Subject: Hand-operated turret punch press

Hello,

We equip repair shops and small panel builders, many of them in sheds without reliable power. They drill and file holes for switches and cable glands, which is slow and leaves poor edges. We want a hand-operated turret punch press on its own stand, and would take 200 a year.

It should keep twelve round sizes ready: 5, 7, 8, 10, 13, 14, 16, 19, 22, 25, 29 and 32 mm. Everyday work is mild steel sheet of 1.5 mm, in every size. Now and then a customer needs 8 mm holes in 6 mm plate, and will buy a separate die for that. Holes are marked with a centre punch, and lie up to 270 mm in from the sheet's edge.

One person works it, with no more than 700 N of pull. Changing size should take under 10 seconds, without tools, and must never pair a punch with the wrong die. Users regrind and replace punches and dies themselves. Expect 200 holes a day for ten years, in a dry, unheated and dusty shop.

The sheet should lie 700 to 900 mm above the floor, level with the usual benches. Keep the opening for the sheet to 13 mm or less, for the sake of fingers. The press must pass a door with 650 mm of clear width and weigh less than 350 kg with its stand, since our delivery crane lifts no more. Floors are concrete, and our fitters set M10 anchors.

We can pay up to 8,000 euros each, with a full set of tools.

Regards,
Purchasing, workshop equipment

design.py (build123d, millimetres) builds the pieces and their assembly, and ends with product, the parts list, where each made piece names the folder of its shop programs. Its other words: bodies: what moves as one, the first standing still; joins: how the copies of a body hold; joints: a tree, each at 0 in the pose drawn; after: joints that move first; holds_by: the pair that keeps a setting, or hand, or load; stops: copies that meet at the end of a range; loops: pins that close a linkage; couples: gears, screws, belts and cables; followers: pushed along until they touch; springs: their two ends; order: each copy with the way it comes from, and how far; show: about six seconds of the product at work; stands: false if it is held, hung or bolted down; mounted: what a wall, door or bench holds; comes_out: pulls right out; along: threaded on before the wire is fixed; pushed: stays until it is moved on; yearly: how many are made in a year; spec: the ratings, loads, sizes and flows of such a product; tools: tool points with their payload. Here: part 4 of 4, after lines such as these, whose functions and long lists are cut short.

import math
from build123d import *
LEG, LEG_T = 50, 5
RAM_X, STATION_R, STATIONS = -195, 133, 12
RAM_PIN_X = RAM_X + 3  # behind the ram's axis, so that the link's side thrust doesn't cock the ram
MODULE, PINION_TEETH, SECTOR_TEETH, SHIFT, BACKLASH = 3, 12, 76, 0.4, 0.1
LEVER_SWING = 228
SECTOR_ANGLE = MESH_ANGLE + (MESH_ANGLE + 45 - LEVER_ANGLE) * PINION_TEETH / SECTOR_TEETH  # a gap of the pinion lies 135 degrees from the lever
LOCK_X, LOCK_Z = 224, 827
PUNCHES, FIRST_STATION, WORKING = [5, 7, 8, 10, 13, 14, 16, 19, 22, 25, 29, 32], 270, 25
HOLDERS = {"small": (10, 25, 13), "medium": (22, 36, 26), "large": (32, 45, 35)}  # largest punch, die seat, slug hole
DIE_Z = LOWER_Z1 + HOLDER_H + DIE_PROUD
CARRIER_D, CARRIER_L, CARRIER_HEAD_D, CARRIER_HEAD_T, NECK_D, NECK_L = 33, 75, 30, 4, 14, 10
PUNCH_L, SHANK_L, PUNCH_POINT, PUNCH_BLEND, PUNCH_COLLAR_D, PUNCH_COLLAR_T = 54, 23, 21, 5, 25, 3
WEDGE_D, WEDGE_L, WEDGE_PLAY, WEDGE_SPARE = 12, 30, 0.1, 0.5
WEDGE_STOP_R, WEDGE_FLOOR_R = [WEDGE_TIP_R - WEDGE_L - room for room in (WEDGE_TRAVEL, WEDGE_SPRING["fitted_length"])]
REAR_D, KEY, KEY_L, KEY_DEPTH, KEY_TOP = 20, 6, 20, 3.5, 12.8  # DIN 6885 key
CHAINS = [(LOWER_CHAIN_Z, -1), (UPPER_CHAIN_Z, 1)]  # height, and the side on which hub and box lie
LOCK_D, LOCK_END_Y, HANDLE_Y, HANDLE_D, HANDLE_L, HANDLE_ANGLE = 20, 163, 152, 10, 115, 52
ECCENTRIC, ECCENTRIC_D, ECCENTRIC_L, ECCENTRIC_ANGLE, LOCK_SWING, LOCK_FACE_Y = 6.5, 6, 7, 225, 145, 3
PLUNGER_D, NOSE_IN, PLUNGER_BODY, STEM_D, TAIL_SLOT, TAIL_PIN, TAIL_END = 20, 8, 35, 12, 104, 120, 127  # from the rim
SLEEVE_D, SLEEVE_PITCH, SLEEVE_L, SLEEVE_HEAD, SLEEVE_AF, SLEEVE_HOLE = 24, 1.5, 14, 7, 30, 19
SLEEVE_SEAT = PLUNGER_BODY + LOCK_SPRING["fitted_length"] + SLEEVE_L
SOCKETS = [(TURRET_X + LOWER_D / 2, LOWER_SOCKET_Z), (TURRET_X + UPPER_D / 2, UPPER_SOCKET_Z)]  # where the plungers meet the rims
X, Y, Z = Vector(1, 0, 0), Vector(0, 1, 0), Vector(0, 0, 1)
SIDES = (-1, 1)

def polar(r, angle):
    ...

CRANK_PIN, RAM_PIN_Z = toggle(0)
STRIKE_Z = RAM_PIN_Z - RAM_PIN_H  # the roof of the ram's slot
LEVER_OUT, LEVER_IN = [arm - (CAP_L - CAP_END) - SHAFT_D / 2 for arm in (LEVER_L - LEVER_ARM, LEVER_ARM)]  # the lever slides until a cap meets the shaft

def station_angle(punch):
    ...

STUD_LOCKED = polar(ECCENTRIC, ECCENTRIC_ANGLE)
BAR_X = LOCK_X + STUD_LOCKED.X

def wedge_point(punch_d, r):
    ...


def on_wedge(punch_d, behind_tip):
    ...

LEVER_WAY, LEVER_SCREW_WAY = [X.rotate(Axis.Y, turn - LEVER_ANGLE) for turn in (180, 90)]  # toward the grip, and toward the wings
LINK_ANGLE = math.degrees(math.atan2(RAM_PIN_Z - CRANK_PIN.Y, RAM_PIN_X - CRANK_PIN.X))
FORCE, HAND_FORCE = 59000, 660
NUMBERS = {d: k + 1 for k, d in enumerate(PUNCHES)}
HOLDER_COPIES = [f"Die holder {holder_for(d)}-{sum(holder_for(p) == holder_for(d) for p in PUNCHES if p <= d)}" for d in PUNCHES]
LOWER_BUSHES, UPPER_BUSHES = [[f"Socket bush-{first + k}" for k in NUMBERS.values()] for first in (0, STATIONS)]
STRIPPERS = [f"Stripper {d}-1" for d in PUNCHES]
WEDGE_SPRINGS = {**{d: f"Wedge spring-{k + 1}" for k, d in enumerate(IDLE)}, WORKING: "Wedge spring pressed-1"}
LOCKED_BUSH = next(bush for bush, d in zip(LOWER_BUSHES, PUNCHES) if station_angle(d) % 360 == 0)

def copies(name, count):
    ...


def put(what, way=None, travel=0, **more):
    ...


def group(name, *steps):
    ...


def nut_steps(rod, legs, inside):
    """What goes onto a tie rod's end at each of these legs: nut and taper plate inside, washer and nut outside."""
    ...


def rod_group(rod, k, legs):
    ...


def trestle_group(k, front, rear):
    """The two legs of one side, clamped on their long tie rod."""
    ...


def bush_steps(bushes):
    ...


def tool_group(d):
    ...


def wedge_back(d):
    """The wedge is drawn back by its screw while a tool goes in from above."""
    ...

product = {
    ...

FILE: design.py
    "stops": [
        {"joint": "lever", "at": 0, "between": ["Sector-1", "Stop pin-1"]},
        {"joint": "lever", "at": -LEVER_SWING, "between": ["Sector-1", "Stop pin-1"]},
        {"joint": "reach", "at": -LEVER_IN, "between": ["Lever cap-1", "Pinion shaft-1"]},
        {"joint": "reach", "at": LEVER_OUT, "between": ["Lever cap-2", "Pinion shaft-1"]},
        {"joint": "lock", "at": 0, "between": ["Lock plunger-1", LOCKED_BUSH]},
        {"joint": "lock", "at": LOCK_SWING, "between": ["Lock shaft-1", "Keeper screw-1"]},
    ],
    "loops": [
        {"between": ["link", "ram"], "at": [RAM_PIN_X, 0, RAM_PIN_Z], "axis": [0, 1, 0]},
        {"between": ["plungers", "lock handle"], "type": "slot", "along": [0, 0, 1], "at": [BAR_X, 0, LOCK_Z + STUD_LOCKED.Y], "axis": [0, 1, 0]},
    ],
    "couples": [
        {"follows": "sector", "drive": "lever", "ratio": PINION_TEETH / SECTOR_TEETH, "between": ["Sector-1", "Pinion shaft-1"]},
        {"follows": "rear shaft", "drive": "index", "between": ["Sprocket-3", "Sprocket-1"], "belt": "Chain-1"},
        {"follows": "upper turret", "drive": "rear shaft", "between": ["Sprocket-2", "Sprocket-4"], "belt": "Chain-2"},
    ],
    "followers": [
        *[{"joint": f"punch {d}", "between": [f"Punch carrier-{k}", "Ram-1"], "pushed": True} for d, k in NUMBERS.items()],
        *[{"joint": f"wedge {d}", "between": [f"Carrier wedge-{k}", f"Punch carrier-{k}"], "toward": 1} for d, k in NUMBERS.items()],
    ],
    "springs": [
        *[{"copy": f"Lock spring-{k + 1}", "from": ["plungers", [rim + PLUNGER_BODY, 0, z]], "to": ["frame", [rim + SLEEVE_SEAT - SLEEVE_L, 0, z]]}
          for k, (rim, z) in enumerate(SOCKETS)],
        *[{"copy": spring, "from": ["upper turret", list(wedge_point(d, WEDGE_FLOOR_R))], "to": [f"wedge {d}", list(on_wedge(d, WEDGE_L))]} for d, spring in WEDGE_SPRINGS.items()],
    ],
    # Everything is worked by hand: there are no drives, cables or pipes.
    "tools": [{"on": f"Punch {WORKING}-1", "at": [RAM_X, 0, STRIKE_Z - CARRIER_L + SHANK_L - PUNCH_L], "payload_kg": 0},
              {"on": f"Die {WORKING}-1", "at": [RAM_X, 0, DIE_Z], "payload_kg": 10}],
    "stands": False,
    "mounted": copies("Foot", 4),  # anchored to the floor
    "order": [
        trestle_group(1, 1, 4), trestle_group(2, 3, 2), rod_group("short", 1, (1, 3)), rod_group("short", 2, (4, 2)),
        put("@trestle 1"), put("@short rod 1", Y, 2 * LEG), put("@short rod 2", Y, 2 * LEG), put("@trestle 2", Y, 2 * LEG),
        *nut_steps("short", (1, 2, 3, 4), inside=False),
        group("top", put("Front rail-1"), put(copies("Side rail", 2), X, 80), put("Rear rail-1", X, 80)),
        put("@top", Z, 70), put(copies("Corner washer", 4), Z, 10), put(copies("Corner screw", 4), Z, 30),
        group(
            "press",
            put("Frame-1"),
            put(["Near bearing cup-1", "Near bearing needles-1"], -Y, 50), put(["Far bearing cup-1", "Far bearing needles-1"], Y, 50),
            put("Fulcrum bush-1", -Y, 50), put(["Fulcrum bush-2", "Grease nipple-1", "Grease nipple-5"], Y, 60), put(copies("Oiler", 4), Z, 15),
            put(["Oiler-6", "Oiler-7"], Y, 110), put("Oiler-8", X, 160),
            group(
                "upper turret",
                put("Upper turret-1"), put("Oiler-5", Y, 120),
                *[put(copy, polar(1, station_angle(d)), 115) for d, k in NUMBERS.items() for copy in (WEDGE_SPRINGS[d], f"Carrier wedge-{k}")],
                put(copies("Wedge screw", STATIONS), Z, 25), *bush_steps(UPPER_BUSHES),  # a rod holds each wedge in against its spring until its screw is home
                group("stripper ring", put("Stripper ring-1"), put(STRIPPERS, -Z, 15)), put("@stripper ring", -Z, 50), put(copies("Ring screw", 4), -Z, 70),
                *[step for d in PUNCHES if d != WORKING for step in (tool_group(d), put(f"@tool {d}", Z, 90, aside=wedge_back(d)))],
                put("Sprocket-2", Z, 20), put(copies("Sprocket screw", 8)[4:], Z, 30),
                put("Thrust washer-2", -Z, 40), put("Upper stud-1", -Z, 190)),
            put("@upper turret", path=[[0, 0, -72], [0, -350, 0]]),

            put("Stud washer-2", Z, 170), put("Upper stud bolt-1", Z, 200),
            group(
                "lower turret",
                put("Lower turret-1"), *bush_steps(LOWER_BUSHES),
                put("Sprocket-1", -Z, 20), put(copies("Sprocket screw", 4), -Z, 30), put("Thrust washer-1", -Z, 10),
                *[step for (d, k), holder in zip(NUMBERS.items(), HOLDER_COPIES) for step in (
                    group(f"die {d}", put(holder), put(f"Die {d}-1", Z, 20), put(f"Die screw-{k}", polar(1, station_angle(d) - 45), 30)), put(f"@die {d}", Z, 40))],
                put(copies("Holder washer", 2 * STATIONS), Z, 35), put(copies("Holder screw", 2 * STATIONS), Z, 55)),  # tightened last, with a short key through the sheet gap
            put("@lower turret", -Y, 350),
            put("Lower stud-1", -Z, 200), put("Stud washer-1", -Z, 120), put("Lower stud bolt-1", -Z, 220),
            put(copies("Lock plunger", 2), X, 300), put(copies("Lock spring", 2), X, 270), put(copies("Spring sleeve", 2), X, 220),
            put("Cross bar-1", X, 190), put(copies("Bar pin", 2), Y, 120),
            group("lock handle", put("Lock shaft-1"), put("Lock handle-1", X.rotate(Axis.Y, -HANDLE_ANGLE), 30)),
            put("@lock handle", -Y, 130), put("Keeper screw-1", X, 160),
            group(
                "rear shaft",
                put("Rear shaft-1"), put(copies("Key", 2), -Y, 10), put("Grease nipple-2", -Z, 10), put("Grease nipple-3", Z, 10),
                *[step for k, (z, way) in zip((1, 2), CHAINS) for step in (
                    group(f"hub {k}", put(f"Sprocket hub-{k}"), put(f"Sprocket-{k + 2}", -Z * way, 10), put(copies("Timing screw", 4 * k)[-4:], -Z * way, 20)),
                    put(f"@hub {k}", Z * way, 80), put(f"Hub screw-{k}", Y, 35),
                    group(f"bracket {k}", put(f"Shaft bracket-{k}"), put(f"Journal box-{k}", -Z * way, 30), *[s for n, side in zip((2 * k - 1, 2 * k), SIDES) for s in (
                        group(f"tension screw {n}", put(f"Tension screw-{n}"), put(f"Tension nut-{n}", -X * side, 30)), put(f"@tension screw {n}", X * side, 25))]),
                    put(f"@bracket {k}", Z * way, 50))]),
            put("@rear shaft", X, 160), put(copies("Bracket screw", 4), X, 150),
            put(copies("Chain", 2), in_place="threaded"),  # fed onto its turret's sprocket, wound round by turning the turret, and closed at the back
            group(
                "toggle",
                group("link", put("Link-1"), put(copies("Link bush", 2), -Y, 35), put("Grease nipple-4", Y, 10)),
                put("Sector-1"), put("@link", X.rotate(Axis.Y, -LINK_ANGLE), 60), put("Crank pin-1", -Y, 55), put("Ram-1", -Z, 50), put("Ram pin-1", -Y, 55),
                put("Retaining pin-1", -X, 45), tool_group(WORKING), put(f"@tool {WORKING}", -Y, 45)),
            put("@toggle", Z, 360, aside=wedge_back(WORKING)), put(copies("Sector spacer", 2), Z, 100), put("Fulcrum pin-1", -Y, 125),
            put("Sector screw-1", Z.rotate(Axis.Y, -SECTOR_ANGLE), 40), put("Stop pin-1", Y, 120),
            put("Pinion shaft-1", -Y, 200), put("Stud washer-3", Y, 35), put("Shaft nut-1", Y, 35),
            put("Lever-1", LEVER_WAY, 200), put("Lever screw-1", LEVER_SCREW_WAY, 20), put("Lever cap-1", LEVER_WAY, 45), put("Lever cap-2", -LEVER_WAY, 45),
            group("guard", put("Guard hood-1"), put("Guard side near-1", -Y, 20), put("Guard side far-1", Y, 20)),
            put("@guard", path=[[0, 0, 5], [-3, 0, 0], [0, 0, 120]]), put(copies("Guard screw", 2), Z, 50),
            put("Front cover-1", -X, 30), put(copies("Cover washer", 4), -X, 20), put(copies("Cover screw", 4), -X, 30)),
        put("@press", Z, 60),
        put(copies("Lug screw", 4), Z, 55), put(copies("Lug washer", 4), -Z, 30), put(copies("Lug nut", 4), -Z, 30),
    ],
    "show": [
        {"move": {"lever": -LEVER_SWING}, "seconds": 1.5},
        {"move": {"lock": LOCK_SWING}, "seconds": 0.7},
        {"move": {"index": -90}, "seconds": 1.5},
        {"move": {"lock": 0}, "seconds": 0.7},
        {"move": {"lever": 0}, "seconds": 1.5},
        {"move": {"lever": -LEVER_SWING}, "seconds": 1.2},
    ],
    "spec": {
        "grams": 278000,
        "size": [820, 566, 1220],
        "mates": [["Rear shaft-1", f"keyed shaft {REAR_D}"], ["Sprocket hub-1", f"keyed hub {REAR_D}"],
                  ["Punch carrier-1", "punch shank 16"], *[[f"Die holder {size}-1", f"die seat {seat}"] for size, (_, seat, _) in HOLDERS.items()]],
        # The punch cuts between 8.6 and 2.6 before the end of the stroke. With the lever slid out, the full force asks 420 to 475 N
        # at its end in 1.5 sheet, where the lever stands 40 to 15 degrees above level, and up to 585 N in 6 plate.
        "work": [{"drive": "lever", "by": "arm", "out": "ram", "travel": 17, "newtons": FORCE},
                 {"drive": "lock", "by": "hand", "out": "plungers", "travel": 11}],
        "loads": [{"on": f"Die {WORKING}-1", "newtons": FORCE, "way": [0, 0, -1], "at": [RAM_X, 0, DIE_Z]},
                  {"joint": "lever", "newtons": HAND_FORCE}],
    },
}
